We are a start-up that runs deliveries inside hospitals. Porters spend hours walking medicines and samples between pharmacy, laboratory and wards. We need a self-driving delivery robot with a locked box, and we need the first ones working on wards this year.

Staff open the box with a card or code. It stays locked without power, but a key must still open it. Anyone must be able to stop the robot (ISO 13850) and roll it aside by hand, even with flat batteries. Corridors are mopped daily, and a drink spilled on top must not reach the goods or the electronics. We will later put other equipment on the same base. Our charging stations already exist.

| Need | Target or limit |
|---|---|
| Volume | 40 a year |
| Cost | parts and work up to €9,000 each; tooling up to €25,000 in all |
| Size, closed | footprint 600 x 600 mm, height 950 mm; turns on the spot in a 700 mm circle |
| Mass, empty | up to 60 kg |
| Goods | 10 kg, at least 15 litres |
| Base alone | 100 kg on top, level floors only; four M6 on a 200 mm square |
| Speed | 1.5 m/s on the level with 10 kg; slower on ramps is accepted |
| Ramps | 1:12, including foot and crest |
| Stopping | within 1 m, also on a wet floor (friction 0.3) |
| Running time | 10 h at a mean 130 W, 36 V system |
| Forcing the locked box | 500 N at the lock |
| Push at the top edge | 50 N from any side must not rock it |
| Charging station | 42 V; three contacts in an upright row, 18 mm apart, the middle one 171 mm above the floor |

The designer's answer:

**What ramps and wet floors ask**

1. **Load cases.** I budget 52 kg empty, so 62 kg with goods. A 1:12 ramp pulls back with 62 x 9.81 x sin 4.8° = 51 N; with about 12 N of rolling drag, each of two driven wheels needs 3.1 N m. Stopping from 1.5 m/s at 1.5 m/s² takes 0.75 m and 93 N of grip. At friction 0.3 that needs 310 N on the driven tyres. This number sets the suspension.

2. **Wheel layout.** Two driven wheels stand at the middle of a round base, with two castors ahead and two behind. An axle 170 mm behind the centre would make a 540 mm base sweep 2 x (270 + 170) = 880 mm, over the limit. With the axle central, the console's corner reaches furthest: about 287 mm, a 574 mm circle.

**Keeping two driven tyres on the floor**

3. **Sprung slides.** At a ramp's foot the castors bridge the hollow, and a rigid wheel would hang 154 x 190 / 344 / 12 = 7.1 mm in the air. A 120 mm trailing arm would follow the floor, but braking at 46 N a wheel would shift its load by 46 x 98.5 / 120 = 38 N. So each drive slides straight up and down on two 12 mm rods, 12 mm down and 8 mm up. Two springs of 1.16 N/mm, compressed 45 mm, and about 55 N of unsprung weight put 159 N on each tyre, 318 N in all. The tyre's overhang loads each ball bush with about 77 N, against a rating of 410 N.

4. **Anti-roll bar.** The castors carry 192 N of the empty robot at only ±102 mm: alone they would lift at 192 x 0.102 / 0.84 = 23 N of side push. A 10 mm stainless bar with 52 mm arms links the carriers. Both wheels still rise together freely, but once the castors on one side lift, the tyres at ±202 mm now resist roll.

5. **Drive.** A 3,000 rpm motor through 20:1 gives 150 rpm; 1.5 m/s needs 145. It offers 7 N m rated and 15 N m peak. The wheel runs in two 6004 bearings, so the gearbox carries no weight; the outer one takes 159 x 45 / 12 = 596 N. The 1 N m motor brake holds 20 N m at the wheel, and a ramp asks 2.5. A knob on the rear panel lifts both brakes by Bowden cables, without power.

**Energy and the load path**

6. **Two packs.** Ten hours at 130 W is 1,300 Wh; two packs of 36 V, 20 Ah hold 1,440 Wh. The gearmotors leave only 12 mm between their encoders, so one pack stands ahead of them and one behind. Each drops out through the floor on its tray.

7. **Frame.** Goods load the box floor, column, top plate and walls; the covers carry none of it. Bolted laser-cut sheets need no welding jig. Floor plate, walls and castor bridges are steel, low down; column and box frame are mostly 3 mm aluminium, to save mass high up. The 6 mm top plate carries the M6 square. At 140 kg in all, with the load centred, each front castor, nearer the axle when driving forward, bears (1,373 − 318) x 190 / 344 / 2 = 291 N of its 70 kg rating.

**A box that stays shut and dry**

8. **Lid on top.** A front door would open at 534 to 820 mm, so staff would stoop and goods could slide out. The lid's opening is 322 x 188 mm at about 840 mm height. Two friction hinges hold it where it is left and stop it at 100°.

9. **Lock.** A spring drives the bolt out and a solenoid draws it; a key under the box draws it by cable. The striker's strip under the bolt is 5.8 x 3 mm over a 14 mm window: 500 x 14 / 4 / 16.8 = 104 MPa, against about 190 MPa yield. Two hooks under the rim hold the lid's rear edge even with its hinges unscrewed.

10. **Spills.** The lid lies in a 3 mm deep tray. A gutter under its edge drains through two hoses, and the gasket sits on an upstand inside the gutter. The rear panel's well has its own drain.

**Seeing, charging and leads**

11. The laser looks out through a slot 86 to 122 mm above the floor, low enough for feet and trolley wheels. The dock contacts sit in the front at the station's heights. Motor leads have slack for the 20 mm of travel. Two cables climb the column to the box. The base cover's leads share one plug, so the cover lifts off.

12. **Stopping.** Either of two stop buttons makes the drives ramp down; 1.1 s later a safety relay removes torque and closes the brakes. The one in the rear panel sits only 0.3 m above the floor, below the advised 0.6 to 1.7 m, so the second stands on the box's roof behind the lid, at 0.88 m, within reach from every side. It is sealed against spills and wired through the box's supply lead; other equipment on the base must bring its own. A two-pole isolator cuts both packs.

**Forty a year: how each family is made**

- **Covers, 3 mm ABS:** an injection mould for one large cover could use the whole tooling sum. The base cover and the front and rear halves of pedestal and box are vacuum-formed on five tools. Skirts and band ring curve one way only, so they are laser-cut flat and bent hot.
- **Liner, HDPE:** rotation-moulded closed, then cut open; beads keep its walls flat.
- **Frame and box sheets:** laser-cut, bent where needed, most with pressed-in nuts.
- **Wheel carriers, 6061:** milled, both axle bores in one set-up. One shape serves both sides.
- **Shafts, spacers, end washers (C45), wheel discs and spring caps (6061):** turned.
- **Tyres:** natural rubber, cured onto the discs.
- **Anti-roll bar:** bent rod; its acetal blocks are milled and its links laser-cut.
- **Small holders and panel well, PA12:** sintered, no tools.
- **Gaskets and buffers:** cut from sheet.
- **Bought:** gearmotors, castors, rods, bushes, packs, drives, computer, sensors, screen, latch, hinges.

**Putting it together and getting back in**

1. Fit sensors, walls, castor bridges and anti-roll bar to the floor plate.
2. Set each drive on its buffers; add rods, springs, collars and wheel.
3. Hook on the brake cables; fit shelf, electronics and laser.
4. Lower the top plate with the rear panel hung under it; push the packs up.
5. Fit base cover, its plug, and skirts.
6. Fit column, pedestal covers, box, lid and shells.

The skirts come off alone and free the wheels. Four screws under plugs in the liner release the whole box. Changing a drive or a pack is a workshop job.

**Against the brief**

| Target | Verdict |
|---|---|
| Volume | suits 40 a year; no process needs more; first ones this year not shown: the squarer base and its tests must be scheduled |
| Cost, tooling | not costed: parts, work and tools must be priced before release; formed and bent covers, bolted sheets and shared left and right pieces serve it |
| Size | met as drawn: about 540 x 540 x 877 mm, 574 mm circle |
| Mass | 52 kg estimated; to be weighed |
| Goods | 16.5 litres below the striker, met; 10 kg to be tested |
| 100 kg on the base | castors suffice and the M6 square is met; structure to be tested |
| 1.5 m/s, ramps | torque suffices, and so does travel as drawn (7.1 mm of 8 and 12), but the longer wheelbase asks 9.8 mm, more than the 8 mm up; to be tested |
| Stopping | calculated 0.75 m level, about 0.9 m at a wet ramp's foot from 1 m/s as drawn, to be worked out again for the longer wheelbase; reaction time is left out, and may take only 0.25 / 1.5 = 0.17 s on the level and 0.1 s on the ramp; to be tested |
| 10 h | 1,440 / 130 = 11 h calculated for new packs; below 90 % of their capacity they fall short, so their ageing must be worked out; to be tested |
| 500 N at the lock | latch rated 500 N; lid and studs to be tested |
| 50 N push | sideways the castors lift at 23 N and the bar then allows about 0.2° of roll, to be tested; the buyer has yet to say whether that counts as rocking; **missed** fore and aft |
| Station | heights met: contacts at 153, 171 and 189 mm; wired for 42 V, but the order of the station's poles must still be asked |
| Card, key, hand release, spills | provided for; to be tested; mopping isn't shown: the floor plate is open round wheels and castors, so splashes on drives and leads need a test too |
| ISO 13850 | stop function provided for, to be tested; the yellow background it asks for behind each red button isn't in the model yet and must be added; buttons at 0.3 and 0.88 m, the upper one within the advised 0.6 to 1.7 m |

Fore and aft, the empty robot starts to rock at 192 x 0.154 / 0.84 = 35 N, because the castors must swivel inside the round skirt. Before release the castors must stand further out, the nearest contact 50 x 0.84 / 192 = 0.22 m from the axle, under a squarer base within 600 x 600 mm and the 700 mm circle. That has no margin and takes the robot as 52 kg, centred over the axle, so both must be measured before the distance is fixed. Ramps then ask 220 x 252 / 472 / 12 = 9.8 mm of travel, so the springs' stroke and the ramp speed must be worked out again. Payload goes to the castors and adds no grip, so the controller holds 1 m/s on ramps and above 10 kg. Hard acceleration can lift the empty robot's front castors, at an estimated 7.3 N m a wheel, so the controller holds it to 1 m/s²: 52 x 1 x 0.0985 / 2 = 2.6 N m on the level. Prising a lid corner with 50 N opens it by an estimated 0.5 mm. The model does not have the squarer base yet: it still has the round one, with the castors close in and the shorter spring travel.

design.py (build123d, millimetres) builds the pieces and their assembly, and ends with product, the parts list, where each made piece names the folder of its shop programs. Its other words: bodies: what moves as one, the first standing still; joins: how the copies of a body hold; joints: a tree, each at 0 in the pose drawn; after: joints that move first; holds_by: the pair that keeps a setting, or hand, or load; flexible: thin and springy; stops: copies that meet at the end of a range; loops: pins that close a linkage; couples: gears, screws, belts and cables; rolls: how it runs on the floor; springs: their two ends; cables: drawn only; order: each copy with the way it comes from, and how far; show: about six seconds of the product at work; along: threaded on before the wire is fixed; tube: a soft hose that may be pinched shut; carries: the load of its use; yearly: how many are made in a year; spec: the ratings, loads, sizes and flows of such a product; drives: what moves each axis; tools: tool points with their payload; unit: two parts of one bought reducer or screw. Part 1 of 5:

FILE: design.py
"""Hospital delivery robot: a round differential-drive base, a pedestal, and a locked box with a touch console.

+y is forward, +x the robot's right; the origin is on the floor under the middle of the drive axle.
Covers and frame sheets are built about the robot's own axis, at their height above the floor.
"""

import math
from functools import cache

from build123d import *


# ---- Base covers
WALL = 3  # all formed and rolled covers
DRAFT = 1.2
SEAM = 0.5  # half the gap: pedestal and box are formed in a front and a rear half
SEAL_T, SEAL_LAP, SEAL_SINK, KERB_T, KERB_H = 1.5, 6, 0.5, 2, 10  # sponge profiles in the seams and under the pedestal
BASE_R, BASE_TOP = 270, 292
LIP_Z0, LIP_Z1 = 206, 217
COVER_R0, COVER_R1, COVER_EDGE = 259, 255, 14
DECK_R, DECK_Y = 215, -145  # opening over the top plate
WELL_R, WELL_Y, WELL_CORNER = 241, -170, 10  # opening over the rear panel
RING_R, RING_Z0, RING_Z1 = BASE_R - WALL, 128, 213
BAND_Z0, BAND_H, BAND_GAP, BAND_END = 137, 68, 0.15, 162  # seam and centre of the round end, in degrees from the rear
BAND_Z = BAND_Z0 + BAND_H / 2
LAMP_ANGLES, LAMP_HOLE = (45, 75, 105, 135), 12
SKIRT_R, SKIRT_Z0, SKIRT_Z1, ARCH_ANGLE = 258, 27, RING_Z0 - SEAM, 16.7  # half the wheel opening
SLOT_ANGLE, SLOT_Z0, SLOT_Z1 = 57, 86, 122
SKIRT_BLOCK_ANGLES, SKIRT_SCREW_R, SLOT_RIB_W = (-62, 0, 62), 244, 18
SONAR_ANGLES, SONAR_Z, SONAR_PITCH, SONAR_HOLE = (135, 180, 225), 234, 24, 13
SONAR_R, SONAR_SCREW_PITCH = 246.5, 42
SPEAKER_ANGLE, SPEAKER_Z, GRILLE_PITCH, GRILLE_HOLE = 38, 255, 7, 3
SPEAKER_R = 246
DOCK_W, DOCK_H, DOCK_FACE, DOCK_PITCH = 50, 60, 268, 18
STRIP_W, STRIP_H, STRIP_T, STRIP_SINK, STRIP_PROUD, DOCK_PLAY = 28, 11, 3, 6.8, 0.5, 0.6
SLEEVE_D, SLEEVE_L, TERMINAL_T, SPRING_WASHER_T = 6, 10, 1, 0.8  # strip, brass sleeve and terminal are clamped metal on metal
DOCK_BACK = DOCK_FACE + STRIP_PROUD - STRIP_T - SLEEVE_L
CHARGE_Z, CHARGE_HOLE = 97, 24.4

# ---- Pedestal
FOOT_R, FOOT_NOSE, FOOT_BACK, FOOT_SHOULDER = 232, 14, 170, 354
NECK_R, NECK_Z, NECK_FLARE, FOOT_CORNER = 156, 390, 40, 9
PEDESTAL_GAP, PEDESTAL_HEAD_GAP = 1, 1.2  # to the base cover and to the box
NECK_SCREW_Z, FOOT_SCREW_Z = 403, 330

# ---- Box
BOX_HALF, BOX_REAR, BOX_FRONT, BOX_Z0, BOX_TOP = 266, 250, 195, 524, 842
BOX_EDGE, BOX_CHIN, CHIN_Z = 32, 34, 517  # top and bottom radii; the bottom one would run out at CHIN_Z
BROW_Y, SLOPE = 118, 32
CONSOLE_Y, CONSOLE_Z, CONSOLE_L, CONSOLE_HALF, CONSOLE_UNDER = 124, 842.5, 164, 156, 20
SCREEN_X, SCREEN_W, READER_X, READER_W, SCREEN_H, SCREEN_DOWN, BEZEL = -44, 182, 97, 66, 118, 74, 6
SCREEN_BODY, CONSOLE_DEPTH = (165, 100), 10  # outline of a standard 7 inch panel
CAMERA_Z, CAMERA_W, CAMERA_H, CAMERA_WINDOW_T = 706, 112, 38, 2
PORT_Z, PORT_HOLE = 660, 16.2
BOX_STOP_Y = -193  # the second stop button, on the roof behind the tray
TRIM_Z, TRIM_H, TRIM_T, TRIM_END = 618, 78, 1, 75  # the orange strip; its round ends in degrees from the rear
SHELL_SCREW_Z, SHELL_REAR_ANGLE, SHELL_FRONT_ANGLE, SEAM_SCREW_ANGLE, SEAM_BLOCK_H = (581, 768), 50, 45, 3.5, 28
TRAY_HALF, TRAY_Y0, TRAY_Y1, TRAY_CORNER = 190, -167, 118, 60  # the shells' opening round the box top
TOP_Z0, TOP_Z1, LID_TOP, TOP_RIM, TOP_COVE = 825, 841, 838, 6, 2
MOUTH_W, MOUTH_L, MOUTH_Y, MOUTH_CORNER, LID_GAP, LID_T = 344, 224, -7, 30, 1.5, 4
GUTTER_Z, GUTTER_W, UPSTAND_W, UPSTAND_Z = 827, 6, 5, 832  # under the lid's edge; the gutter is wider at the rear, where the leaf screws end over it
OPENING_W, OPENING_L, OPENING_CORNER = MOUTH_W - 2 * (GUTTER_W + UPSTAND_W), MOUTH_L + 2 * (MOUTH_Y - GUTTER_W - UPSTAND_W), MOUTH_CORNER - GUTTER_W - UPSTAND_W
DRAIN_X, DRAIN_Y, SUMP_D, SUMP_L = 150, -127, 14, 18
SPIGOT_D, SPIGOT_BORE, SPIGOT_L, SPIGOT_FLANGE, SPIGOT_FLANGE_T, SPIGOT_NOSE, SPIGOT_HOLE = 9, 6, 22, 13, 1, (0.6, 3), 9.2
HOSE_D, HOSE_BORE, HOSE_SHORT = 11, 8, 3  # each hose begins this far under its sheet, and ends this far under the floor that it passes
TORQUE_HINGE_L = 40  # length along the pin
TORQUE_HINGE_W = 40  # width, open flat
TORQUE_HINGE_T = 5  # leaf thickness
TORQUE_HINGE_K = 11  # barrel diameter
TORQUE_HINGE_PIN = 5  # pin diameter
TORQUE_HINGE_HAND = 1  # 1 left: the fixed leaf at the left, seen from the front with the longer barrel at the bottom; -1 right
TORQUE_HINGE_SPLIT = 24.8  # length of the fixed leaf's barrel
TORQUE_HINGE_PX = 25  # screw pitch across the pin
TORQUE_HINGE_PY = 25  # screw pitch along the pin
TORQUE_HINGE_HOLE = 4.3  # screw hole
TORQUE_HINGE_SINK = 8.6  # countersink diameter
TORQUE_HINGE_LUG, TORQUE_HINGE_LUG_FROM = 10, -7.5  # the stop on the fixed leaf: its reach from the pin, and where it starts along it
HINGE_X, LID_SWING, HINGE_HEAD = 106, 100, TORQUE_HINGE_T + 0.18  # the screws' heads stand a little proud
HINGE_Y, HINGE_Z = MOUTH_Y - MOUTH_L / 2 + LID_GAP / 2, LID_TOP + TORQUE_HINGE_K / 2
PULL_Y, PULL_W, PULL_L, PULL_H = 54, 98, 48, 4
CUP_Y, CUP_W, CUP_L, CUP_DEPTH, CUP_WALL, CUP_LIP, CUP_PLAY, PULL_PITCH = 52, 66, 34, 18, 2, 8, 1, 78  # the finger well

# ---- Rear panel. It hangs under the top plate and stays on the frame; the base cover's well comes down on it
PANEL_Z, PANEL_T, PANEL_R = 268, 4, WELL_R - 1
WELL_LEDGE, WELL_FOOT, WELL_SEAL, PANEL_Y, PANEL_DRAIN_AT = 7, 6, 5, -148, (22, -226)
PANEL_SCREW_X, PANEL_SCREW_Y, PANEL_EAR = 110, (-154, -130), (24, 13)
ANTENNA_X, ANTENNA_Y, ANTENNA_H = 107, -199, 157
STOP_AT, DISPLAY_AT, ISOLATOR_AT, RELEASE_AT = (-70, -200), (-18, -212), (36, -198), (78, -196)
BUTTONS_AT = ((-32, -184), (-6, -184))  # on and off; reset

# ---- Wheels and castors
WHEEL_R, WHEEL_W, TRACK = 98.5, 40, 404
WHEEL_X = TRACK / 2 - WHEEL_W / 2  # inner face
DISC_R, DISH_R, DISH_DEPTH = 75, 65, 20
CASTOR_X, CASTOR_FRONT, CASTOR_REAR, CASTOR_TRAIL, ROLLER_R = 102, 170, -174, 16, 25
CASTOR_H, CASTOR_PITCH, CASTOR_PLATE, CASTOR_ROOM = 66, 44, 2.5, 47

# ---- Drive and suspension. Each drive slides straight up and down on two rods, so neither driving nor braking unloads its tyre
RATIO = 20
CARRIER_X, CARRIER_T, HUB_R, BEAM_H, LUG_H = 143, 32, 35, 26, 21
DROOP, BUMP = 12, 8
ROD_X, ROD_Y, ROD_D, ROD_THREAD = CARRIER_X + CARRIER_T / 2, 85, 12, 18
BUSH_D, BUSH_L, BUSH_PLAY, BUSH_SINK = 21, 30, 0.02, 0.5  # LM12UU, bedded in retaining compound
BEARING_D, BEARING_BORE, BEARING_W = 42, 20, 12  # 6004-2RS C3: both rings sit tight, so the bearing has the larger clearance
PILOT_D, GEARBOX_PCD, GEARBOX_SHAFT_D = 36, 56, 12
GEARBOX_L, MOTOR_L, BRAKE_L, ENCODER_L = 54, 44, 29, 10
SHAFT_X, COLLAR_D, COLLAR_L, SHAFT_L, SOCKET_L, SOCKET_KEY_L = 147.5, 26, 3.5, 73.5, 24, 17
KEY_W, KEY_L, KEY_AT, KEY_DEPTH = 6, 16, 64, 3.5  # DIN 6885 A
SPACER_D, SPACER_L = 27, WHEEL_X + DISH_DEPTH - CARRIER_X - CARRIER_T
END_WASHER_D, END_WASHER_T, RETAINER_T = 30, 5, 2
SOCKET_KEY_W, SOCKET_KEY_TO, HUB_KEY_TO = 4, 7.8, 12.8  # DIN 6885 keyways, from the axis
RUN_OUT_D, RUN_OUT_Z = 5, SOCKET_KEY_L + 0.5  # the cross hole in which the blind keyway ends
PILOT_PLAY, SEAT_GRIP, BORE_GRIP, HUB_PLAY, SPACER_PLAY = 0.02, 0.012, 0.012, 0.02, 0.1  # on the diameter
SPRING_OD, SPRING_WIRE, SPRING_COILS, SPRING_FREE, SPRING_L = 27, 2, 9, 90, 45  # two of them and the unsprung weight put 159 N on the tyre, 131 N at full droop
STEM_D, BUFFER_T, DROOP_BUFFER_D, CAP_D, CAP_T, CAP_BORE, CLAMP_COLLAR, COLLAR_SLIT = 20, 10, 28, 31, 4, 12.2, (28, 11), 1.6
CAP_L = CAP_T + SPRING_L - BUMP - BUFFER_T
SEAT_T, SEAT_BORE, SEAT_CUP_D, SEAT_RIM, SEAT_SPIGOT_D, SEAT_SPIGOT_L = 2, 13.5, 27.6, 3, BUSH_D - 0.15, 4
# The anti-roll bar lets both wheels rise and fall together, and makes the tyres, which stand twice as wide as the castors, hold the body upright
BAR_D, BAR_Y, BAR_ARM_X, BAR_ARM, BAR_BEND, BAR_END, BAR_PLAY = 10, -165, 161, 52, 15, 20, 0.1
BAR_BLOCK_L, BAR_BLOCK_W, BAR_BLOCK_H, BAR_BLOCK_PITCH = 36, 12, 9, 22
LINK_L, LINK_W, LINK_T, LINK_PIN_L = 45, 20, 10, 12
LEVER_ANGLE, LEVER_R, LEVER_T, LEVER_W, RELEASE_STROKE, RELEASE_L = -35, 52, 4, 8, 8, 40  # the brakes' hand release
YOKE_L, ADJUSTER_PITCH, ADJUSTER_L, ADJUSTER_OUT, ADJUSTER_HEAD, SHEATH_BEND = 26, 15, 20, 11, 8, 35

# ---- Frame
FLOOR_Z, FLOOR_T, FLOOR_R, NOTCH_X, NOTCH_Y = 29, 3, 254, 178, WHEEL_R + 2
FLOOR_TOP = FLOOR_Z + FLOOR_T
FRAME_X, FRAME_Y, FRAME_T, FRAME_TOP, FLANGE_L = 134, 122, 2, 283, 22
CORNER_Y, CORNER_Z = 108, (68, 160, 255)
TOP_PLATE_T, TOP_PLATE_R, TOP_PLATE_Y = 6, 230, -162
TOP_FACE = FRAME_TOP + TOP_PLATE_T
HAND_WINDOW, HAND_WINDOW_CORNER, KEY_HOLE = 106, 61, 10  # the octagon under the column; holes over the laser's levelling screws
BRIDGE_T, BRIDGE_X, BRIDGE_LEG_Y = 3, 155, 159
BATTERY_L, BATTERY_W, BATTERY_H, BATTERY_Y, PAD_T, CLAMP_T = 200, 72, 170, 79, 2, 1.5
BATTERY_TOP, PAD_SQUEEZE = FLOOR_Z + PAD_T + BATTERY_H, 0.6
HATCH_X, HATCH_Y0, HATCH_Y1, HATCH_LAP, TRAY_T = 125, 29, 118, 4, 3  # each pack drops out through the floor on its tray
TRAY_SCREW_X, TRAY_SCREW_Y = 140, (72, 94)
GUIDE_D, GUIDE_L, GUIDE_HOLE = 6, 18, 6.4  # two tapered pins find the floor plate before the pack finds its plug
CONTACT_X, CONTACT_Y, CONTACT_Z, CONTACT_W, CONTACT_PITCH, CONTACT_SCREW_Y = -20, 37.5, 186, 30, 18, 23  # where a pack meets its plug
SHELF_Z, SHELF_T = 212, 2  # electronics shelf
WINDOW_L, WINDOW_W, WINDOW_Z, WINDOW_X = 110, 26, 252, 60  # cable windows
LASER_Y, LASER_TOP, APRON_Y, APRON_T, APRON_Z = 202, 157.5, 137, 1.5, 84
LEVEL_ARM, LEVEL_GAP = 42, 11  # the laser hangs on three sprung screws, which level it
LEVEL_Z = LASER_TOP + FRAME_T + LEVEL_GAP
SOCKET_X, SOCKET_Z, SOCKET_POST, SOCKET_PITCH, SOCKET_HOLE, PLUG_L = -114, 122, 35, 42, 20.3, 40  # the base cover's leads plug in here, behind the rear skirt
FLOOR_CAMERA_Y, FAN_AT, FAN_T, GUARD_T, RELAY_Z, DRIVE_Z = -175, (-45, 246), 15, 1.5, 146, 246
COMPUTER_PITCH, DRIVE_PITCH, RELAY_PITCH, FAN_PITCH = (144, 60), (60, 0), (126, 0), (50, 50)  # the units' fixing holes
GYRO_PITCH, FLOOR_CAMERA_PITCH, LASER_PITCH, LATCH_PITCH, CAMERA_PITCH = (44, 0), (54, 0), (40, 0), (42, 0), (104, 0)
COMPUTER_AT, COMPUTER_SOCKET_Y, COMPUTER_SOCKET_Z = (-10, 72), 39, 251
COMPUTER_SOCKETS = {"power": -66, "antenna 1": -54, "CAN": -43, "service": -32, "floor camera": -21, "gyro": -10, "box": 2, "laser": 16, "audio": 29, "antenna 2": 42}
BOARD_T, BOARD_POST, BOARD_CORNER, BOARD_HOLE = 1.6, 10, 3, 3.2
POWER_BOARD, POWER_BOARD_AT = (200, 90), (0, -71, SHELF_Z - SHELF_T + BOARD_POST)
POWER_PLUGS = {"service": (-78, 38), "computer": (-40, 38), "battery 1": (-20, 37), "box": (0, 38), "battery 2": (20, 37), "fan": (52, 38), "laser": (63, 38), "safety": (78, 38),
               "left drive": (-55, -32), "cover": (-38, -32), "panel": (-19, -32), "dock": (-4, -32), "charger": (25, -32), "right drive": (55, -32)}

# ---- Column and box frame
SHEET_T, SHEET_R = 3, 4  # 5052 sheet and its bend radius
NECK_POST, SHELL_POST, CAMERA_POST = 30, 20, 50  # hexagon posts that carry the covers and the depth camera
COLUMN_X, COLUMN_PITCH, COLUMN_HEAD_PITCH = 128, 200, 148
COLUMN_FACE = NECK_R - WALL - NECK_POST - 0.1
BOX_FLOOR_TOP, BOX_FLOOR_INSET, BOX_HARNESS_Y, BOX_HARNESS_HOLE, BOX_HARNESS_PITCH = BOX_Z0 + SHEET_T, 19.5, 130, 30, 12
CHEEK_X, CHEEK_SCREW_X, CHEEK_SCREW_Y = 215, 197, (-85, 70)
RIM_T, LEDGE, GASKET_T, CUT_OUT_R = 3, 8, 3, 8
RIM_Z = TOP_Z0 - RIM_T
LINER_PAD_T, LINER_COVE, LINER_BEADS, ACCESS_HOLE = 4, 15, (620, 700), 14
LINER_W, LINER_L, LINER_CORNER = MOUTH_W - 2 * LEDGE + 2 * WALL, MOUTH_L - 2 * LEDGE + 2 * WALL, MOUTH_CORNER - LEDGE + WALL
LINER_Z0, LINER_Z1 = BOX_FLOOR_TOP + LINER_PAD_T, RIM_Z - 2
STIFFENER_T, STIFFENER_HALF, STRIKER_Y, STRIKER_Z0, STRIKER_ROOT, STRIKER_W, STRIKER_WEB = 3, 131, 82, 780, 244, 36, 14
STUDS_AT, STUD_HOLE = ((112, -75), (112, 60), (56, 60)), 6.2
BOLT_Z, BOLT_W, BOLT_H, BOLT_TIP, BOLT_STROKE, BOLT_HOLE, BOLT_PLAY = 792, 10, 12, 78, 10, 21, 0.2
LATCH_Y, LATCH_L, LATCH_NOSE_D, LATCH_NOSE_L, LATCH_GASKET_T, LATCH_BOSS = 113, 46, 19, 17, 4, 7.2
KEY_LOCK_AT, KEY_LOCK_D, KEY_LOCK_L, KEY_CORE_L = (140, 138), 19, 34, 26  # under the box, right of the pedestal: opens the latch without power
KEY_LOCK_FLATS, KEY_LOCK_PLAY = 16, 0.2  # standard 19 x 16 double-D seat of a cam lock
MAGNET_X, MAGNET_Z, MAGNET_D, MAGNET_T, LID_SENSOR_Y, LID_SENSOR_L = -45, 806, 10, 5, 101, 30  # the sensor reads the magnet through the liner's wall
HOOK_Y, HOOK_W, HOOK_H, HOOK_NOSE, HOOK_DROP = -91, 32, 22, 13, 10.5  # two hooks hold the lid's rear under the rim, even with its hinges off
TOP_SEAL_T, TOP_SEAL_H = 1.5, 10
BOX_BOARD, BOX_BOARD_AT = (100, 52), (-72, 138, BOX_Z0 + BOARD_POST)
BOX_PLUGS = {"supply": (34, 16), "latch": (-30, -19), "screen": (-12, 20), "reader": (-30, 20), "lid": (-43, -11), "stop": (-43, 6)}

CLEAR = {3: 3.4, 4: 4.5, 5: 5.5, 6: 6.6, 8: 9}
WASHER_T = 0.8  # M4
CLINCH = {4: (5.4, 7.9, 2), 5: (6.4, 8.7, 2), 6: (8.7, 11, 4)}  # hole, body, height
UP, DOWN, FORE, AFT = (0, 0, 1), (0, 0, -1), (0, 1, 0), (0, -1, 0)
ON, UNDER = (Align.CENTER, Align.CENTER, Align.MIN), (Align.CENTER, Align.CENTER, Align.MAX)
SIDES = (1, -1)  # right, left; or front, rear


def sin(angle):
    return math.sin(math.radians(angle))


def cos(angle):
    return math.cos(math.radians(angle))


def tan(angle):
    return math.tan(math.radians(angle))


def at(x, y, z, way=UP):
    """A place whose z axis points the given way and whose x axis is level."""
    way = Vector(way)
    return Location(Plane((x, y, z), (1, 0, 0) if abs(way.Z) > 0.999 else Vector(UP).cross(way), way))


def radial(angle, r, z, x=0):
    """A place that faces outward, at an angle from the front (toward the left) about the upright through x."""
    return at(x - r * sin(angle), r * cos(angle), z, (-sin(angle), cos(angle), 0))


def axle(side, x, y=0):
    """A place on the drive axle, or on a line beside it, that faces outward."""
    return Location(Plane((side * x, y, WHEEL_R), FORE, (side, 0, 0)))


def sunk(places, depth):
    return [p * Pos(0, 0, -depth) for p in places]


def behind(places, grip):
    """The places of the nuts for screws that pass through grip."""
    return [p * Rot(180, 0, 0) for p in sunk(places, grip)]


def grid(place, x, y):
    return [place * Pos(i * x / 2, j * y / 2) for i in SIDES for j in (SIDES if y else (0,))]


def corner_x(end):
    """Where the box's corner arcs are centred: end is 1 at the front, -1 at the rear."""
    return BOX_HALF - (BOX_FRONT if end > 0 else BOX_REAR)


# ---- Places of screws: the face under the head, z pointing out
CASTORS = [(s * CASTOR_X, y) for y in (CASTOR_FRONT, CASTOR_REAR) for s in SIDES]
WALL_FEET = [(s * (FRAME_X + 14), y) for s in SIDES for y in (-50, 50)]
CROSS_FEET = [(x, s * (FRAME_Y + 13)) for s in SIDES for x in (-25, 25)]
FRAME_SCREWS = [at(x, y, FLOOR_Z, DOWN) for x, y in WALL_FEET + CROSS_FEET]
TOP_SCREWS = [at(x, y, TOP_FACE) for x, y in WALL_FEET + [(x, s * (FRAME_Y + 13)) for s in SIDES for x in (-70, 70)]]
CORNER_SCREWS = [at(s * FRAME_X, e * CORNER_Y, z, (s, 0, 0)) for e in SIDES for s in SIDES for z in CORNER_Z]
RODS = [Pos(s * ROD_X, e * ROD_Y) for s in SIDES for e in SIDES]
ROD_FOOT_SCREWS, ROD_HEAD_SCREWS = ([p * at(0, 0, z, way) for p in RODS] for z, way in ((FLOOR_Z, DOWN), (TOP_FACE, UP)))
BOSS_Z0, BOSS_Z1 = FLOOR_TOP + BUFFER_T + DROOP, WHEEL_R + HUB_R
SPRING_Z0 = BOSS_Z1 + SEAT_T
SPRING_Z1 = SPRING_Z0 + SPRING_L
CLAMP_COLLARS = [p * Pos(0, 0, SPRING_Z1 + CAP_T) * Rot(0, 0, -math.copysign(90, p.position.X)) for p in RODS]  # their height sets the tyre's load
COLLAR_SCREW = at(9.7, 3.5, CLAMP_COLLAR[1] / 2, FORE)
COLLAR_SCREWS = [p * COLLAR_SCREW for p in CLAMP_COLLARS]
BAR_Z, LINK_X, LINK_Y = CASTOR_H + BRIDGE_T + BAR_BLOCK_H, BAR_ARM_X + BAR_BEND, BAR_Y + BAR_ARM
BAR_BLOCKS = [Pos(s * (BAR_ARM_X - BAR_BEND - BAR_BLOCK_W / 2), BAR_Y, BAR_Z) * Rot(0, 0, 90) for s in SIDES]
BAR_SCREWS = [p for place in BAR_BLOCKS for p in grid(place * Pos(0, 0, BAR_BLOCK_H + WASHER_T), BAR_BLOCK_PITCH, 0)]
LINK_PINS = [at(s * (CARRIER_X + CARRIER_T), LINK_Y, BAR_Z + LINK_L, (s, 0, 0)) for s in SIDES]
LINK_HOLES = grid(at(0, BAR_Z + LINK_L - WHEEL_R, CARRIER_T), 2 * LINK_Y, 0)  # in the carrier, one for each hand
BUSH_BORES = grid(at(0, HUB_R, CARRIER_T / 2, FORE), 2 * ROD_Y, 0)
BRIDGE_SCREWS = [at(x, e * (FRAME_Y + BRIDGE_T), CASTOR_H + 18, (0, e, 0)) for e in SIDES for x in (-100, -35, 35, 100)]
BRIDGE_FOOT_SCREWS = [at(s * (BRIDGE_X + 14), e * BRIDGE_LEG_Y, FLOOR_Z, DOWN) for e in SIDES for s in SIDES]
CASTOR_SCREWS = [p for x, y in CASTORS for p in grid(at(x, y, CASTOR_H - CASTOR_PLATE, DOWN), CASTOR_PITCH, CASTOR_PITCH)]
GEARBOX_BOLTS = [Rot(0, 0, 45 + 90 * k) * Pos(GEARBOX_PCD / 2, 0) for k in range(4)]
GEARBOX_SCREWS = [axle(s, CARRIER_X + CARRIER_T + RETAINER_T) * p for s in SIDES for p in GEARBOX_BOLTS]
HUB_SCREWS = [axle(s, WHEEL_X + WHEEL_W + END_WASHER_T) for s in SIDES]
CLAMP_SCREWS = [p for e in SIDES for p in grid(at(0, e * BATTERY_Y, FLOOR_Z - TRAY_T, DOWN), BATTERY_L + 26, 0)]
TRAY_SCREWS = [at(s * TRAY_SCREW_X, e * y, FLOOR_Z - TRAY_T, DOWN) for e in SIDES for s in SIDES for y in TRAY_SCREW_Y]
GUIDES = [at(s * TRAY_SCREW_X, e * sum(TRAY_SCREW_Y) / 2, FLOOR_Z) for e in SIDES for s in SIDES]
GUIDE_SCREWS = behind(GUIDES, TRAY_T)
PLUG_SCREWS = [p for e in SIDES for p in grid(at(e * CONTACT_X, e * CONTACT_SCREW_Y, SHELF_Z), CONTACT_PITCH, 0)]
SHELF_SCREWS = [at(s * FRAME_X, y, SHELF_Z - 15, (s, 0, 0)) for s in SIDES for y in (-55, 55)]
DRIVES = [at(s * (FRAME_X - FRAME_T), 0, DRIVE_Z, (-s, 0, 0)) for s in SIDES]
DRIVE_SCREWS = behind([p for place in DRIVES for p in grid(place, *DRIVE_PITCH)], FRAME_T)
COMPUTER_SCREWS = grid(at(*COMPUTER_AT, SHELF_Z + 2), *COMPUTER_PITCH)
FLOOR_SENSOR_SCREWS = grid(at(0, 0, FLOOR_TOP + 3), *GYRO_PITCH) + grid(at(0, FLOOR_CAMERA_Y, FLOOR_TOP + 3), *FLOOR_CAMERA_PITCH)
FAN, RELAY = at(FAN_AT[0], FRAME_Y, FAN_AT[1], FORE), at(0, -FRAME_Y, RELAY_Z, AFT)
FAN_HOLES = grid(FAN, *FAN_PITCH)
FAN_SCREWS = sunk(FAN_HOLES, -FAN_T - GUARD_T)
RELAY_SCREWS = sunk(grid(RELAY, *RELAY_PITCH), -3)
PANEL_SCREWS = [at(k * PANEL_SCREW_X, y, PANEL_Z - PANEL_T - WASHER_T, DOWN) for y, row in zip(PANEL_SCREW_Y, ((1, 0, -1), SIDES)) for k in row]
SOCKET_PLATE = at(SOCKET_X, -FRAME_Y - SOCKET_POST, SOCKET_Z, AFT) * Rot(0, 0, 90)
SOCKET_POSTS = sunk(grid(SOCKET_PLATE, SOCKET_PITCH, 0), SOCKET_POST)
SOCKET_SCREWS = sunk(SOCKET_POSTS, -SOCKET_POST - FRAME_T)
SOCKET = at(SOCKET_X, -FRAME_Y - SOCKET_POST - FRAME_T, SOCKET_Z, AFT)
LASER_BRACKET_SCREWS = grid(at(0, FRAME_Y + FRAME_T, LEVEL_Z + 19, FORE), 72, 0)
LASER_SCREWS = grid(at(0, LASER_Y, LASER_TOP + FRAME_T), *LASER_PITCH)
LEVEL_SCREWS = [at(x, LASER_Y + y, LEVEL_Z + FRAME_T) for x, y in ((LEVEL_ARM, 0), (-LEVEL_ARM, 0), (0, -LEVEL_ARM))]
APRON_POSTS = grid(at(0, FRAME_Y, APRON_Z + 22, FORE), 224, 0)
APRON_SCREWS = sunk(APRON_POSTS, FRAME_Y - APRON_Y - APRON_T)
WINDOWS = [at(WINDOW_X, FRAME_Y, WINDOW_Z, FORE), at(0, -FRAME_Y, WINDOW_Z, AFT), at(0, 0, SHELF_Z)]
POWER_BOARD_HOLES = [Pos(s * x, y) for x, y in ((93, 38), (72, -18), (30, 24), (32, -14)) for s in SIDES]
BOX_BOARD_HOLES = grid(Location(), BOX_BOARD[0] - 10, BOX_BOARD[1] - 10)
BOARD_SEATS = [Pos(POWER_BOARD_AT) * p for p in POWER_BOARD_HOLES] + [Pos(BOX_BOARD_AT) * p for p in BOX_BOARD_HOLES]
SKIRT_BLOCKS = [Rot(0, 0, end + a) for end in (0, 180) for a in SKIRT_BLOCK_ANGLES]
SKIRT_SCREWS = [p * at(0, SKIRT_SCREW_R, FLOOR_Z, DOWN) for p in SKIRT_BLOCKS]
COVER_SCREWS = [Rot(0, 0, s * a) * at(0, DECK_R + 7, BASE_TOP) for s in SIDES for a in (20, 70, 120)] + grid(at(0, DECK_Y - 9, BASE_TOP), 90, 0)
SONARS = [radial(a, SONAR_R, SONAR_Z) for a in SONAR_ANGLES]
SONAR_SCREWS = behind([p for place in SONARS for p in grid(place, SONAR_SCREW_PITCH, 0)], BOARD_T)
SPEAKER = radial(SPEAKER_ANGLE, SPEAKER_R, SPEAKER_Z)
GRILLE = [radial(SPEAKER_ANGLE, COVER_R0, SPEAKER_Z) * Rot(0, 0, 360 * k / n) * Pos(ring * GRILLE_PITCH, 0) for ring, n in enumerate((1, 6, 12)) for k in range(n)]
DOCK_SCREWS = [radial(0, DOCK_FACE + STRIP_PROUD, BAND_Z + k * DOCK_PITCH) for k in (1, 0, -1)]
COLUMN_SCREWS = grid(at(0, 0, TOP_FACE + SHEET_T), COLUMN_PITCH, COLUMN_PITCH)
COLUMN_HEAD_SCREWS = grid(at(0, 0, BOX_FLOOR_TOP), COLUMN_HEAD_PITCH, COLUMN_HEAD_PITCH)
PEDESTAL_SCREWS = [radial(a, NECK_R, NECK_SCREW_Z) for a in (45, -45, 135, -135)] + [radial(0, FOOT_R + FOOT_NOSE, FOOT_SCREW_Z), radial(180, FOOT_BACK, FOOT_SCREW_Z)]
PEDESTAL_POSTS = sunk(PEDESTAL_SCREWS, WALL + NECK_POST + 0.1)
FOOT_BRACKETS = [Pos(0, p.position.Y, TOP_FACE) * Rot(0, 0, a) for p, a in zip(PEDESTAL_POSTS[4:], (0, 180))]
FOOT_BRACKET_HOLES = grid(at(0, -20, SHEET_T), 22, 0)
FOOT_BRACKET_SCREWS = [place * p for place in FOOT_BRACKETS for p in FOOT_BRACKET_HOLES]
CHEEKS = [Location(), Pos(0, 0, BOX_FLOOR_TOP + RIM_Z) * Rot(0, 180, 0)]
CHEEK_SCREWS = [at(s * CHEEK_SCREW_X, y, z, way) for z, way in ((BOX_Z0, DOWN), (TOP_Z0, UP)) for s in SIDES for y in CHEEK_SCREW_Y]
SHELL_SCREWS = ([radial(-s * SHELL_FRONT_ANGLE, BOX_FRONT, z, s * corner_x(1)) for s in SIDES for z in SHELL_SCREW_Z]
                + [radial(180 + s * SHELL_REAR_ANGLE, BOX_REAR, SHELL_SCREW_Z[1], s * corner_x(-1)) for s in SIDES])
SHELL_POSTS = sunk(SHELL_SCREWS, WALL + SHELL_POST + 0.1)
SEAM_SCREWS = [radial(s * (SEAM_SCREW_ANGLE - 90), BOX_FRONT, SHELL_SCREW_Z[0], s * corner_x(1)) for s in SIDES]
LINER_SCREWS = grid(at(0, MOUTH_Y, LINER_Z0 + WALL), 260, 140)
ACCESS_HOLES = sunk(COLUMN_HEAD_SCREWS, -LINER_PAD_T - WALL)
HINGES = [Pos(s * HINGE_X, HINGE_Y, LID_TOP) * Rot(0, 0, 90) for s in SIDES]
HINGE_SCREWS, LEAF_SCREWS = ([p for s in SIDES for p in grid(at(s * HINGE_X, HINGE_Y + e * TORQUE_HINGE_PX / 2, LID_TOP + HINGE_HEAD), TORQUE_HINGE_PY, 0)] for e in (-1, 1))
PULL_SCREWS = grid(at(0, CUP_Y, LID_TOP - LID_T - STIFFENER_T, DOWN), PULL_PITCH, 0)
STUDS = [at(s * x, y, LID_TOP - LID_T, DOWN) for x, y in STUDS_AT for s in SIDES]
MAGNET, LID_SENSOR = at(MAGNET_X, STRIKER_Y - STIFFENER_T, MAGNET_Z, FORE), at(MAGNET_X, LID_SENSOR_Y, MAGNET_Z, FORE)
LID_SENSOR_NUTS = [at(MAGNET_X, LATCH_Y, MAGNET_Z, FORE), at(MAGNET_X, LATCH_Y - RIM_T, MAGNET_Z, AFT)]
DRAINS, PANEL_DRAIN = grid(at(0, DRAIN_Y, TOP_Z0), 2 * DRAIN_X, 0), at(*PANEL_DRAIN_AT, PANEL_Z)
KEY_LOCK = at(*KEY_LOCK_AT, BOX_Z0, DOWN)
LATCH = at(0, LATCH_Y, BOLT_Z, FORE)
LATCH_SCREWS = sunk(grid(LATCH, *LATCH_PITCH), -2)
CAMERA_POSTS = grid(at(0, LATCH_Y, CAMERA_Z, FORE), *CAMERA_PITCH)
CAMERA_SEAT = at(0, LATCH_Y + CAMERA_POST, CAMERA_Z, FORE)
CAMERA_SCREWS = sunk(CAMERA_POSTS, -CAMERA_POST - 2)
SCREEN, READER = (Pos(0, CONSOLE_Y, CONSOLE_Z) * Rot(-SLOPE, 0, 0) * Pos(x, SCREEN_DOWN) for x in (SCREEN_X, READER_X))
CAMERA, PORT, CHARGE = at(0, BOX_FRONT, CAMERA_Z, FORE), at(0, BOX_FRONT, PORT_Z, FORE), radial(180, SKIRT_R, CHARGE_Z)
ANTENNAS = [at(s * ANTENNA_X, ANTENNA_Y, PANEL_Z) for s in SIDES]
STOP, DISPLAY, ISOLATOR, RELEASE, *BUTTONS = (at(*xy, PANEL_Z) for xy in (STOP_AT, DISPLAY_AT, ISOLATOR_AT, RELEASE_AT, *BUTTONS_AT))
BOX_STOP = at(0, BOX_STOP_Y, BOX_TOP + BOX_STOP_Y * tan(DRAFT), (0, -sin(DRAFT), cos(DRAFT)))  # square to the sloping roof
YOKE_HOLES = grid(at(0, 0, -RELEASE_L - YOKE_L, DOWN), ADJUSTER_PITCH, 0)


# ---- Features
def outline(*corners):
    """A polygon; a corner's third number is its radius."""
    with BuildSketch() as sketch:
        area = sum(a[0] * b[1] - a[1] * b[0] for a, b in zip(corners, corners[1:] + corners[:1]))
        Polygon(*[c[:2] for c in corners][:: 1 if area > 0 else -1], align=None)
        for x, y, radius in (c for c in corners if len(c) > 2):
            fillet(sketch.vertices().sort_by_distance((x, y, 0))[0], radius)
    return sketch.sketch


def both_sides(*corners):
    """The outline that has these corners on the right and their mirror images on the left."""
    return outline(*corners, *[(-c[0], *c[1:]) for c in corners[::-1]])


def turned(*corners):
    """Revolves a half section, given as (radius, z), about z."""
    with BuildSketch(Plane.XZ) as section:
        add(outline(*corners))
    revolve(section.sketch, Axis.Z)


def rod(d, z0, z1, mode=Mode.ADD):
    with Locations((0, 0, z0)):
        Cylinder(d / 2, z1 - z0, align=ON, mode=mode)


def block(w, l, z0, z1, radius=0, centre=(0, 0), mode=Mode.ADD, on=Plane.XY):
    with BuildSketch(on.offset(z0)) as sketch, Locations(centre):
        RectangleRounded(w, l, radius) if radius else Rectangle(w, l)
    extrude(sketch.sketch, z1 - z0, mode=mode)


def drill(d, places, depth=30):
    """Holes that run in from the given places."""
    with Locations(*sunk(places, -1)):
        Cylinder(d / 2, depth + 1, align=UNDER, mode=Mode.SUBTRACT)


def blind_hole(d, places, depth, pilot=None, pilot_depth=None):
    """A hole with its drill point; a tapped one has its thread at d and a deeper pilot."""
    drill(d, places, depth)
    pilot, pilot_depth = pilot or d, pilot_depth or depth
    drill(pilot, places, pilot_depth)
    with Locations(*sunk(places, pilot_depth)):
        Cone(0, pilot / 2, pilot / 2 / tan(59), align=UNDER, mode=Mode.SUBTRACT)


def lead_in(d, *places):
    """The chamfer at the mouth of a bore."""
    with Locations(*places):
        Cone(d / 2, d / 2 + 0.5, 0.5, align=UNDER, mode=Mode.SUBTRACT)


def window(place):
    """A cable window."""
    with BuildSketch(Plane(place)) as sketch:
        SlotOverall(WINDOW_L, WINDOW_W)
    extrude(sketch.sketch, -FRAME_T, mode=Mode.SUBTRACT)


def flange(sheet, t, edge, toward, width, length, angle=90, radius=None, corner=3):
    """Bends a leg off a sheet that lies from z = 0 to t on its plane, and gives the leg's plane, whose y runs out from the bend.
    edge: the middle of the bend's start; toward: the way out of the sheet, in degrees; a positive angle folds up."""
    radius = radius or t
    root = Location(sheet) * Pos(*edge) * Rot(0, 0, toward - 90)
    pivot = t + radius if angle > 0 else -radius
    section = Plane(root * Pos(0, 0, t / 2) * Rot(90, 0, 0))
    with BuildSketch(section) as sketch:
        Rectangle(width, t)
    revolve(sketch.sketch, Axis((root * Pos(0, 0, pivot)).position, Plane(root).x_dir * math.copysign(1, angle)), abs(angle))
    leg = Plane(root * Pos(0, 0, pivot) * Rot(angle, 0, 0) * Pos(0, 0, -pivot))
    with BuildSketch(leg) as sketch:
        add(both_sides((width / 2, 0), (width / 2, length, corner) if corner else (width / 2, length)))
    extrude(sketch.sketch, t, leg.z_dir)
    return leg


def fan_slots(place, depth):
    """A grille that keeps fingers from the fan."""
    with BuildSketch(Plane(place)) as sketch:
        for k in range(-3, 4):
            with Locations((0, 7.5 * k)):
                SlotOverall((56, 54, 46, 32)[abs(k)], 5)
    extrude(sketch.sketch, -depth, mode=Mode.SUBTRACT)


def curved_wall(r, t, z0, z1, middle, half, mode=Mode.ADD, x=0):
    """Part of an upright cylinder wall of outer radius r: half degrees to each side of the angle middle from the front."""
    start = Pos(x, 0) * Rot(0, 0, 90 + middle - half)
    with BuildSketch(Plane(start * Location(Plane.XZ))) as section, Locations((r - t / 2, (z0 + z1) / 2)):
        Rectangle(t, z1 - z0)
    revolve(section.sketch, Axis((x, 0, 0), UP), 2 * half, mode=mode)


def round_end(r, t, z, height, angle, x=0):
    """The half-round end of a curved strip."""
    with BuildPart() as end:
        curved_wall(r, t, z - height, z + height, angle, 20, x=x)
        with Locations(radial(angle, r, z, x)):
            Cylinder(height / 2, 40, mode=Mode.INTERSECT)
    add(end.part)


# ---- Outer forms. inset = WALL gives the room inside, which is also the forming tool.
@cache
def base_form(inset=0):
    with BuildPart() as form:
        with BuildSketch(Plane.XZ):
            add(outline((-10, LIP_Z0 - 20), (BASE_R + (LIP_Z1 - LIP_Z0 + 20) * tan(DRAFT), LIP_Z0 - 20), (BASE_R, LIP_Z1, 6),
                        (COVER_R0, LIP_Z1 + 3, 4), (COVER_R1, BASE_TOP, COVER_EDGE), (-10, BASE_TOP)))
            if inset:
                offset(amount=-inset, kind=Kind.INTERSECTION)
            split(bisect_by=Plane.YZ)
        revolve(axis=Axis.Z)
    return form.part


def pedestal_rows(inset):
    """Radius, height and blend of each turn of the pedestal's outline, from the foot to the flare under the box."""
    drop = inset * tan(45 - math.degrees(math.atan2(NECK_Z - FOOT_SHOULDER, FOOT_R - NECK_R)) / 2)
    return [(FOOT_R - inset, BASE_TOP - 12), (FOOT_R - inset, FOOT_SHOULDER - drop, 24 - inset), (NECK_R - inset, NECK_Z - drop, 12 + inset),
            (NECK_R - inset, BOX_Z0 + 6 + inset, NECK_FLARE + inset), (FOOT_R, BOX_Z0 + 8 + inset), (FOOT_R, BOX_Z0 + 20)]


@cache
def pedestal_form(end, inset=0):
    """The front (1) has a longer foot; the rear (-1) is cut back flat to free the panel."""
    rows = pedestal_rows(inset)
    with BuildPart() as form:
        if end > 0:
            for k, (r, z, *_) in enumerate(rows):
                with BuildSketch(Plane.XY.offset(z)):
                    Ellipse(r, r + FOOT_NOSE) if k < 2 else Circle(r)
            loft(ruled=True)
            for _, z, radius in rows[1:4]:
                fillet([e for e in form.edges() if abs(e.center().Z - z) < 0.01 and e.bounding_box().size.Z < 0.01], radius)
        else:
            turned((0, rows[0][1]), *rows, (0, rows[-1][1]))
            block(2 * BASE_R, 100, 0, NECK_Z + 10, centre=(0, inset - FOOT_BACK - 50), mode=Mode.SUBTRACT)
            back = form.faces().filter_by(Axis.Y).sort_by(Axis.Y)[0]
            fillet([e for e in back.edges() if e.center().Z > BASE_TOP], FOOT_CORNER - inset)
    return form.part


def box_plan(end, inset, past=0):
    """One half of the box in plan, which may run on straight past the seam."""
    r = BOX_HALF - corner_x(end) - inset
    with BuildSketch() as plan:
        SlotCenterToCenter(2 * corner_x(end), 2 * r)
        split(bisect_by=Plane.XZ, keep=Keep.BOTTOM if end > 0 else Keep.TOP)
        if past:
            with Locations((0, -end * past / 2)):
                Rectangle(2 * (BOX_HALF - inset), past)
    return plan.sketch


@cache
def box_body(end, inset):
    roof = lambda y: BOX_TOP - end * y * tan(DRAFT)
    brow = [(260, roof(BROW_Y) - (260 - BROW_Y) * tan(SLOPE)), (BROW_Y, roof(BROW_Y), 50)] if end > 0 else [(-260, roof(-260))]
    with BuildPart() as body:
        with BuildSketch(Plane.XY.offset(CHIN_Z + inset)):
            add(box_plan(end, inset, 20))
        extrude(amount=BOX_TOP, dir=UP)
        with BuildSketch(Plane.YZ):
            add(outline((-50 * end, 0), (260 * end, 0), *brow, (-50 * end, roof(-50 * end))))
            if inset:
                offset(amount=-inset)
        extrude(amount=BASE_R, both=True, mode=Mode.INTERSECT)
        open_side = lambda: body.faces().sort_by(Axis.Y)[0 if end > 0 else -1].edges()
        across = lambda e: e.geom_type == GeomType.LINE and e.length > BOX_HALF and abs(e.center().X) < 1
        fillet([e for e in body.edges() if e.bounding_box().min.Z > CAMERA_Z and e not in open_side() and not across(e)], BOX_EDGE - inset)
        fillet([e for e in body.faces().sort_by(Axis.Z)[0].edges() if e not in open_side()], BOX_CHIN - inset)
    return body.part


@cache
def console_body(inset):
    root, tip_y, tip_z = 80, CONSOLE_Y + CONSOLE_L * cos(SLOPE), CONSOLE_Z - CONSOLE_L * sin(SLOPE)
    with BuildPart() as body:
        with BuildSketch(Plane.YZ):
            add(outline((root, tip_z - (tip_y - root) * tan(CONSOLE_UNDER)), (tip_y, tip_z, 11), (CONSOLE_Y, CONSOLE_Z, 25), (root, CONSOLE_Z + 1)))
            if inset:
                offset(amount=-inset, kind=Kind.INTERSECTION)
        extrude(amount=CONSOLE_HALF + 4, both=True)
        with BuildSketch(Plane.XY.offset(BOX_Z0)):
            add(both_sides((CONSOLE_HALF - inset, 60), (CONSOLE_HALF - 8 - inset, BASE_R)))
        extrude(amount=BOX_TOP, dir=UP, mode=Mode.INTERSECT)
        back, flanks = body.faces().sort_by(Axis.Y)[0], body.faces().sort_by(Axis.X)
        fillet([e for f in (flanks[0], flanks[-1]) for e in f.edges() if e not in back.edges()], 9 - inset)
    return body.part


@cache
def box_form(end, inset=0):
    with BuildPart() as form:
        add(box_body(end, inset))
        if end > 0:
            add(console_body(inset))
            skins = box_body(end, inset).shell(), console_body(inset).shell()
            fillet([e for e in form.edges() if (e @ 0.5).Y > 85 and all(s.distance_to(e @ 0.5) < 0.01 for s in skins)], 6 + inset)
    return form.part


def trim_half(end, z0, z1):
    block(600, 300, z0, z1, centre=(0, end * (150 + SEAM)), mode=Mode.INTERSECT)


def tray_outline(inset=0):
    return both_sides((TRAY_HALF - inset, TRAY_Y0 + inset, TRAY_CORNER - inset), (TRAY_HALF - inset, TRAY_Y1 - inset, TRAY_CORNER - inset))


def mouth(inset, z0, z1, mode=Mode.ADD):
    """A slab with the outline of the box's mouth."""
    block(MOUTH_W - 2 * inset, MOUTH_L - 2 * inset, z0, z1, MOUTH_CORNER - inset, (0, MOUTH_Y), mode)


def opening(grow, z0, z1, mode=Mode.ADD):
    """A slab with the outline of the way into the liner."""
    block(OPENING_W + 2 * grow, OPENING_L + 2 * grow, z0, z1, OPENING_CORNER + grow, mode=mode)


def segment(r, y, side, corner):
    """The part of a circle ahead of (side 1) or behind (-1) the line y."""
    with BuildSketch() as sketch:
        Circle(r)
        with Locations((0, y - side * BASE_R)):
            Rectangle(2 * BASE_R, 2 * BASE_R, mode=Mode.SUBTRACT)
        fillet([v for v in sketch.vertices() if abs(v.Y - y) < 0.01], corner)
    return sketch.sketch


def well_outline(inset=0):
    return segment(WELL_R - inset, WELL_Y - inset, -1, WELL_CORNER - inset)


def slab(shape, z0, z1, mode=Mode.ADD):
    with BuildSketch(Plane.XY.offset(z0)) as sketch:
        add(shape)
    extrude(sketch.sketch, z1 - z0, UP, mode=mode)


def seal_outline(inset=0):
    """Where the well seals on the panel."""
    return segment(PANEL_R - inset, WELL_Y + WELL_FOOT - inset, -1, WELL_CORNER - inset)


def deck_outline():
    return segment(DECK_R, DECK_Y, 1, WELL_CORNER)


def foot_outline(inset):
    """The pedestal's foot in plan."""
    r = FOOT_R - inset
    with BuildSketch() as rear:
        add(segment(r, inset - FOOT_BACK, 1, FOOT_CORNER - inset))
        split(bisect_by=Plane.XZ, keep=Keep.TOP)
    with BuildSketch() as sketch:
        Ellipse(r, r + FOOT_NOSE)
        split(bisect_by=Plane.XZ, keep=Keep.BOTTOM)
        add(rear.sketch)
    return sketch.sketch


def hand_window(inset=0):
    a, b, r = HAND_WINDOW - inset, HAND_WINDOW_CORNER - inset * tan(22.5), 10 - inset
    return both_sides((b, -a, r), (a, -b, r), (a, b, r), (b, a, r))


# ---- Base covers
@cache
def make_base_cover():
    with BuildPart() as cover:
        add(base_form())
        add(base_form(WALL), mode=Mode.SUBTRACT)
        split(bisect_by=Plane.XY.offset(LIP_Z0))
        with BuildSketch(Plane.XY.offset(BASE_TOP)):
            add(well_outline())
            add(deck_outline())
        extrude(amount=WALL, both=True, mode=Mode.SUBTRACT)
        drill(CLEAR[4], COVER_SCREWS, WALL)
        drill(SONAR_HOLE, sunk([p for place in SONARS for p in grid(place, SONAR_PITCH, 0)], -14), 10)
        drill(GRILLE_HOLE, GRILLE, 10)
    return cover.part

@cache
def make_panel_well():
    """Bonded under the base cover: the wall of the well, and the foot that presses its gasket onto the panel."""
    foot = PANEL_Z + GASKET_T - 1
    with BuildPart() as part:
        slab(well_outline(-WALL), foot, BASE_TOP)
        slab(well_outline(-2 * WALL), BASE_TOP - 3 * WALL, BASE_TOP)
        add(base_form(WALL), mode=Mode.INTERSECT)
        slab(seal_outline(), foot, foot + WALL)
        slab(well_outline(), foot + WALL, BASE_TOP, Mode.SUBTRACT)
        slab(segment(WELL_R - WELL_LEDGE, WELL_Y, -1, WELL_CORNER), foot, foot + WALL, Mode.SUBTRACT)
    return part.part


@cache
def make_panel_gasket():
    """Drawn free: the base cover, screwed down, squeezes it from 3 to 2 mm."""
    top = PANEL_Z + GASKET_T - 1
    with BuildPart() as gasket:
        slab(seal_outline(), top - GASKET_T, top)
        slab(seal_outline(WELL_SEAL), top - GASKET_T, top, Mode.SUBTRACT)
    return gasket.part


@cache
def make_band_ring():
    """Carries the light bands, the lamps and the dock contacts; bonded into the base cover's lip."""
    with BuildPart() as ring:
        curved_wall(RING_R, WALL, RING_Z0, RING_Z1, 0, 180 - BAND_GAP)
        for s in SIDES:
            curved_wall(BASE_R, 4 * WALL, 0, BAND_Z0, s * 90, ARCH_ANGLE, Mode.SUBTRACT)
        block(DOCK_W + DOCK_PLAY, DOCK_H + DOCK_PLAY, 0, 20, 4, mode=Mode.SUBTRACT, on=Plane(radial(0, DOCK_BACK, BAND_Z)))
        drill(LAMP_HOLE, [radial(180 + s * a, RING_R, BAND_Z) for s in SIDES for a in LAMP_ANGLES], 6)
    return ring.part


@cache
def make_light_band():
    """The right one; the left one is the same, turned over."""
    with BuildPart() as band:
        curved_wall(BASE_R, WALL, -BAND_H / 2, BAND_H / 2, 180 + (BAND_END + BAND_GAP) / 2, (BAND_END - BAND_GAP) / 2)
        round_end(BASE_R, WALL, 0, BAND_H, 180 + BAND_END)
    return band.part


@cache
def make_front_skirt():
    with BuildPart() as skirt:
        curved_wall(SKIRT_R, WALL, SKIRT_Z0, SKIRT_Z1, 0, 90 - ARCH_ANGLE)
        curved_wall(BASE_R, 30, SLOT_Z0, SLOT_Z1, 0, SLOT_ANGLE, Mode.SUBTRACT)  # the laser looks out here
    return skirt.part


@cache
def make_slot_rib():
    """Stiffens the strip of skirt over the laser slot."""
    with BuildPart() as rib:
        curved_wall(SKIRT_R - WALL, SLOT_RIB_W, SLOT_Z1, SLOT_Z1 + WALL, 0, SLOT_ANGLE + 3)
    return rib.part


@cache
def make_rear_skirt():
    with BuildPart() as skirt:
        curved_wall(SKIRT_R, WALL, SKIRT_Z0, SKIRT_Z1, 180, 90 - ARCH_ANGLE)
        drill(CHARGE_HOLE, [CHARGE], 6)
    return skirt.part


@cache
def make_skirt_block():
    with BuildPart() as part:
        with BuildSketch(Plane.YZ):
            add(outline((SKIRT_SCREW_R - 7, FLOOR_TOP), (BASE_R, FLOOR_TOP), (BASE_R, FLOOR_TOP + 44), (SKIRT_R - 7, FLOOR_TOP + 44), (SKIRT_SCREW_R - 7, FLOOR_TOP + 14)))
        extrude(amount=11, both=True)
        rod(2 * (SKIRT_R - WALL), 0, SKIRT_Z1, Mode.INTERSECT)
        drill(5, [at(0, SKIRT_SCREW_R, FLOOR_TOP, DOWN)], 11)  # heat-set insert M4
    return part.part


@cache
def make_sonar_holder():
    face = radial(0, SONAR_R, SONAR_Z)
    with BuildPart() as holder:
        block(50, 20, 0, 14, 3, on=Plane(face))
        add(base_form(WALL), mode=Mode.INTERSECT)
        drill(SONAR_HOLE, behind(grid(face, SONAR_PITCH, 0), 0), 14)
        drill(1.8, behind(grid(face, SONAR_SCREW_PITCH, 0), 0), 6)
    return holder.part


@cache
def make_speaker_holder():
    face = radial(0, SPEAKER_R, SPEAKER_Z)
    with BuildPart() as holder:
        with Locations(face * Pos(0, 0, -3)):
            Cylinder(23, 20, align=ON)
            Cylinder(17, 20, align=ON, mode=Mode.SUBTRACT)
            Cylinder(20.3, 3, align=ON, mode=Mode.SUBTRACT)
        add(base_form(WALL), mode=Mode.INTERSECT)
    return holder.part


@cache
def make_dock_block():
    back = Plane(radial(0, DOCK_BACK, BAND_Z))
    depth = DOCK_FACE - DOCK_BACK
    with BuildPart() as dock:
        block(DOCK_W + 20, DOCK_H + 8, 0, depth, 4, on=back)
        rod(2 * (RING_R - WALL), 0, BASE_TOP, Mode.INTERSECT)
        block(DOCK_W, DOCK_H, 0, depth, 4, on=back)
        for place in DOCK_SCREWS:
            block(STRIP_W + DOCK_PLAY, STRIP_H + DOCK_PLAY, -STRIP_T, 0, 1, mode=Mode.SUBTRACT, on=Plane(place))
        drill(SLEEVE_D + 0.3, DOCK_SCREWS)
    return dock.part


@cache
def make_dock_contact():
    with BuildPart() as contact:
        block(STRIP_W, STRIP_H, -STRIP_T, 0, 1.5)
        CounterSinkHole(CLEAR[3] / 2, STRIP_SINK / 2, counter_sink_angle=90)
    return contact.part


# ---- Pedestal and box covers
def pedestal_cover(end):
    with BuildPart() as cover:
        add(pedestal_form(end))
        add(pedestal_form(end, WALL), mode=Mode.SUBTRACT)
        trim_half(end, BASE_TOP + PEDESTAL_GAP, BOX_Z0 - PEDESTAL_HEAD_GAP)
        drill(CLEAR[4], PEDESTAL_SCREWS, 6)
    return cover.part


@cache
def make_pedestal_front():
    return pedestal_cover(1)


@cache
def make_pedestal_rear():
    return pedestal_cover(-1)


def box_shell(end):
    with BuildPart() as shell:
        add(box_form(end))
        add(box_form(end, WALL), mode=Mode.SUBTRACT)
        trim_half(end, BOX_Z0, BOX_TOP + 10)
        with BuildSketch(Plane.XY.offset(RIM_Z)):
            add(tray_outline())
        extrude(amount=30, dir=UP, mode=Mode.SUBTRACT)
        drill(CLEAR[4], SHELL_SCREWS + SEAM_SCREWS, 6)
    return shell.part


@cache
def make_box_rear():
    with BuildPart() as shell:
        add(box_shell(-1))
        drill(22.3, [BOX_STOP], 6)
    return shell.part


@cache
def make_box_front():
    with BuildPart() as shell:
        add(box_shell(1))
        for place, w, h in ((SCREEN, SCREEN_W, SCREEN_H), (READER, READER_W, SCREEN_H), (CAMERA, CAMERA_W, CAMERA_H)):
            block(w - 2 * BEZEL, h - 2 * BEZEL, -WALL - 1, 1, CUT_OUT_R, mode=Mode.SUBTRACT, on=Plane(place))
        drill(PORT_HOLE, [PORT], 6)
    return shell.part


@cache
def make_camera_window():
    """Dark acrylic that lets infrared through."""
    with BuildPart() as pane:
        block(CAMERA_W, CAMERA_H, 0, CAMERA_WINDOW_T, 4)
    return pane.part


@cache
def make_box_band():
    r, x = BOX_REAR + TRIM_T, corner_x(-1)
    with BuildPart() as band:
        block(2 * x, TRIM_T, -TRIM_H / 2, TRIM_H / 2, centre=(0, TRIM_T / 2 - r))
        for s in SIDES:
            curved_wall(r, TRIM_T, -TRIM_H / 2, TRIM_H / 2, 180 + s * TRIM_END / 2, TRIM_END / 2, x=s * x)
            round_end(r, TRIM_T, 0, TRIM_H, 180 + s * TRIM_END, s * x)
    return band.part


@cache
def make_seam_block():
    """Bonded into the rear shell; laps the seam and takes the front shell's side screw."""
    half = SEAM_BLOCK_H / 2
    with BuildPart() as part:
        for end in SIDES:
            slab(box_plan(end, WALL), -half, half)
        block(20, 58, -half, half, centre=(BOX_HALF - 4, -7), mode=Mode.INTERSECT)
        drill(5, [Pos(0, 0, -SHELL_SCREW_Z[0]) * SEAM_SCREWS[0]])  # heat-set insert M4
    return part.part


def seam_seal(section, x0, z0, z1, bare):
    """A T profile, drawn free: the two halves squeeze its stem from 1.5 to 1 mm, and its bar laps the seam from inside.
    section: the right half of the cover at the seam, for an inset; bare: the heights between which the bar is cut away."""
    with BuildPart() as seal:
        for outer, inner, half in ((WALL, WALL + SEAL_T, SEAL_LAP), (SEAL_SINK, WALL, SEAL_T / 2)):
            with BuildSketch(Plane.XZ) as strip:
                add(section(outer))
                add(section(inner), mode=Mode.SUBTRACT)
            extrude(strip.sketch, half, both=True)
            for low, high in bare if outer == WALL else ():
                block(2 * BASE_R, BASE_R, low, high, mode=Mode.SUBTRACT)
        block(BASE_R, BASE_R, z0, z1, centre=(x0 + BASE_R / 2, 0), mode=Mode.INTERSECT)
    return seal.part


@cache
def make_box_seal():
    section = lambda k: outline((0, CHIN_Z + k), (BOX_HALF - k, CHIN_Z + k, BOX_CHIN - k), (BOX_HALF - k, BOX_TOP - k, BOX_EDGE - k), (0, BOX_TOP - k))
    return seam_seal(section, TRAY_HALF + SEAL_SINK, BOX_Z0, BOX_TOP, [(0, SHELL_SCREW_Z[0] + SEAM_BLOCK_H / 2)])


@cache
def make_pedestal_seal():
    section = lambda k: outline((0, BASE_TOP - 12), *pedestal_rows(k), (0, BOX_Z0 + 20))
    return seam_seal(section, 0, BASE_TOP + SEAL_T, BOX_Z0 - PEDESTAL_HEAD_GAP, [(0, BASE_TOP + KERB_H)])


@cache
def make_foot_seal():
    """An L profile on the base cover, drawn free: the pedestal squeezes its lip from 1.5 to 1 mm, and its leg is a kerb round the deck."""
    with BuildPart() as seal:
        slab(foot_outline(SEAL_SINK), BASE_TOP, BASE_TOP + SEAL_T)
        slab(foot_outline(WALL), BASE_TOP + SEAL_T, BASE_TOP + KERB_H)
        slab(foot_outline(WALL + KERB_T), BASE_TOP, BASE_TOP + KERB_H, Mode.SUBTRACT)
    return seal.part


@cache
def make_window_kerb():
    """Stands round the top plate's window; what reaches the plate runs off through the hand holes, over the tyres."""
    with BuildPart() as kerb:
        slab(hand_window(), FRAME_TOP, TOP_FACE + KERB_H - 1)
        slab(hand_window(KERB_T), FRAME_TOP, TOP_FACE + KERB_H, Mode.SUBTRACT)
    return kerb.part
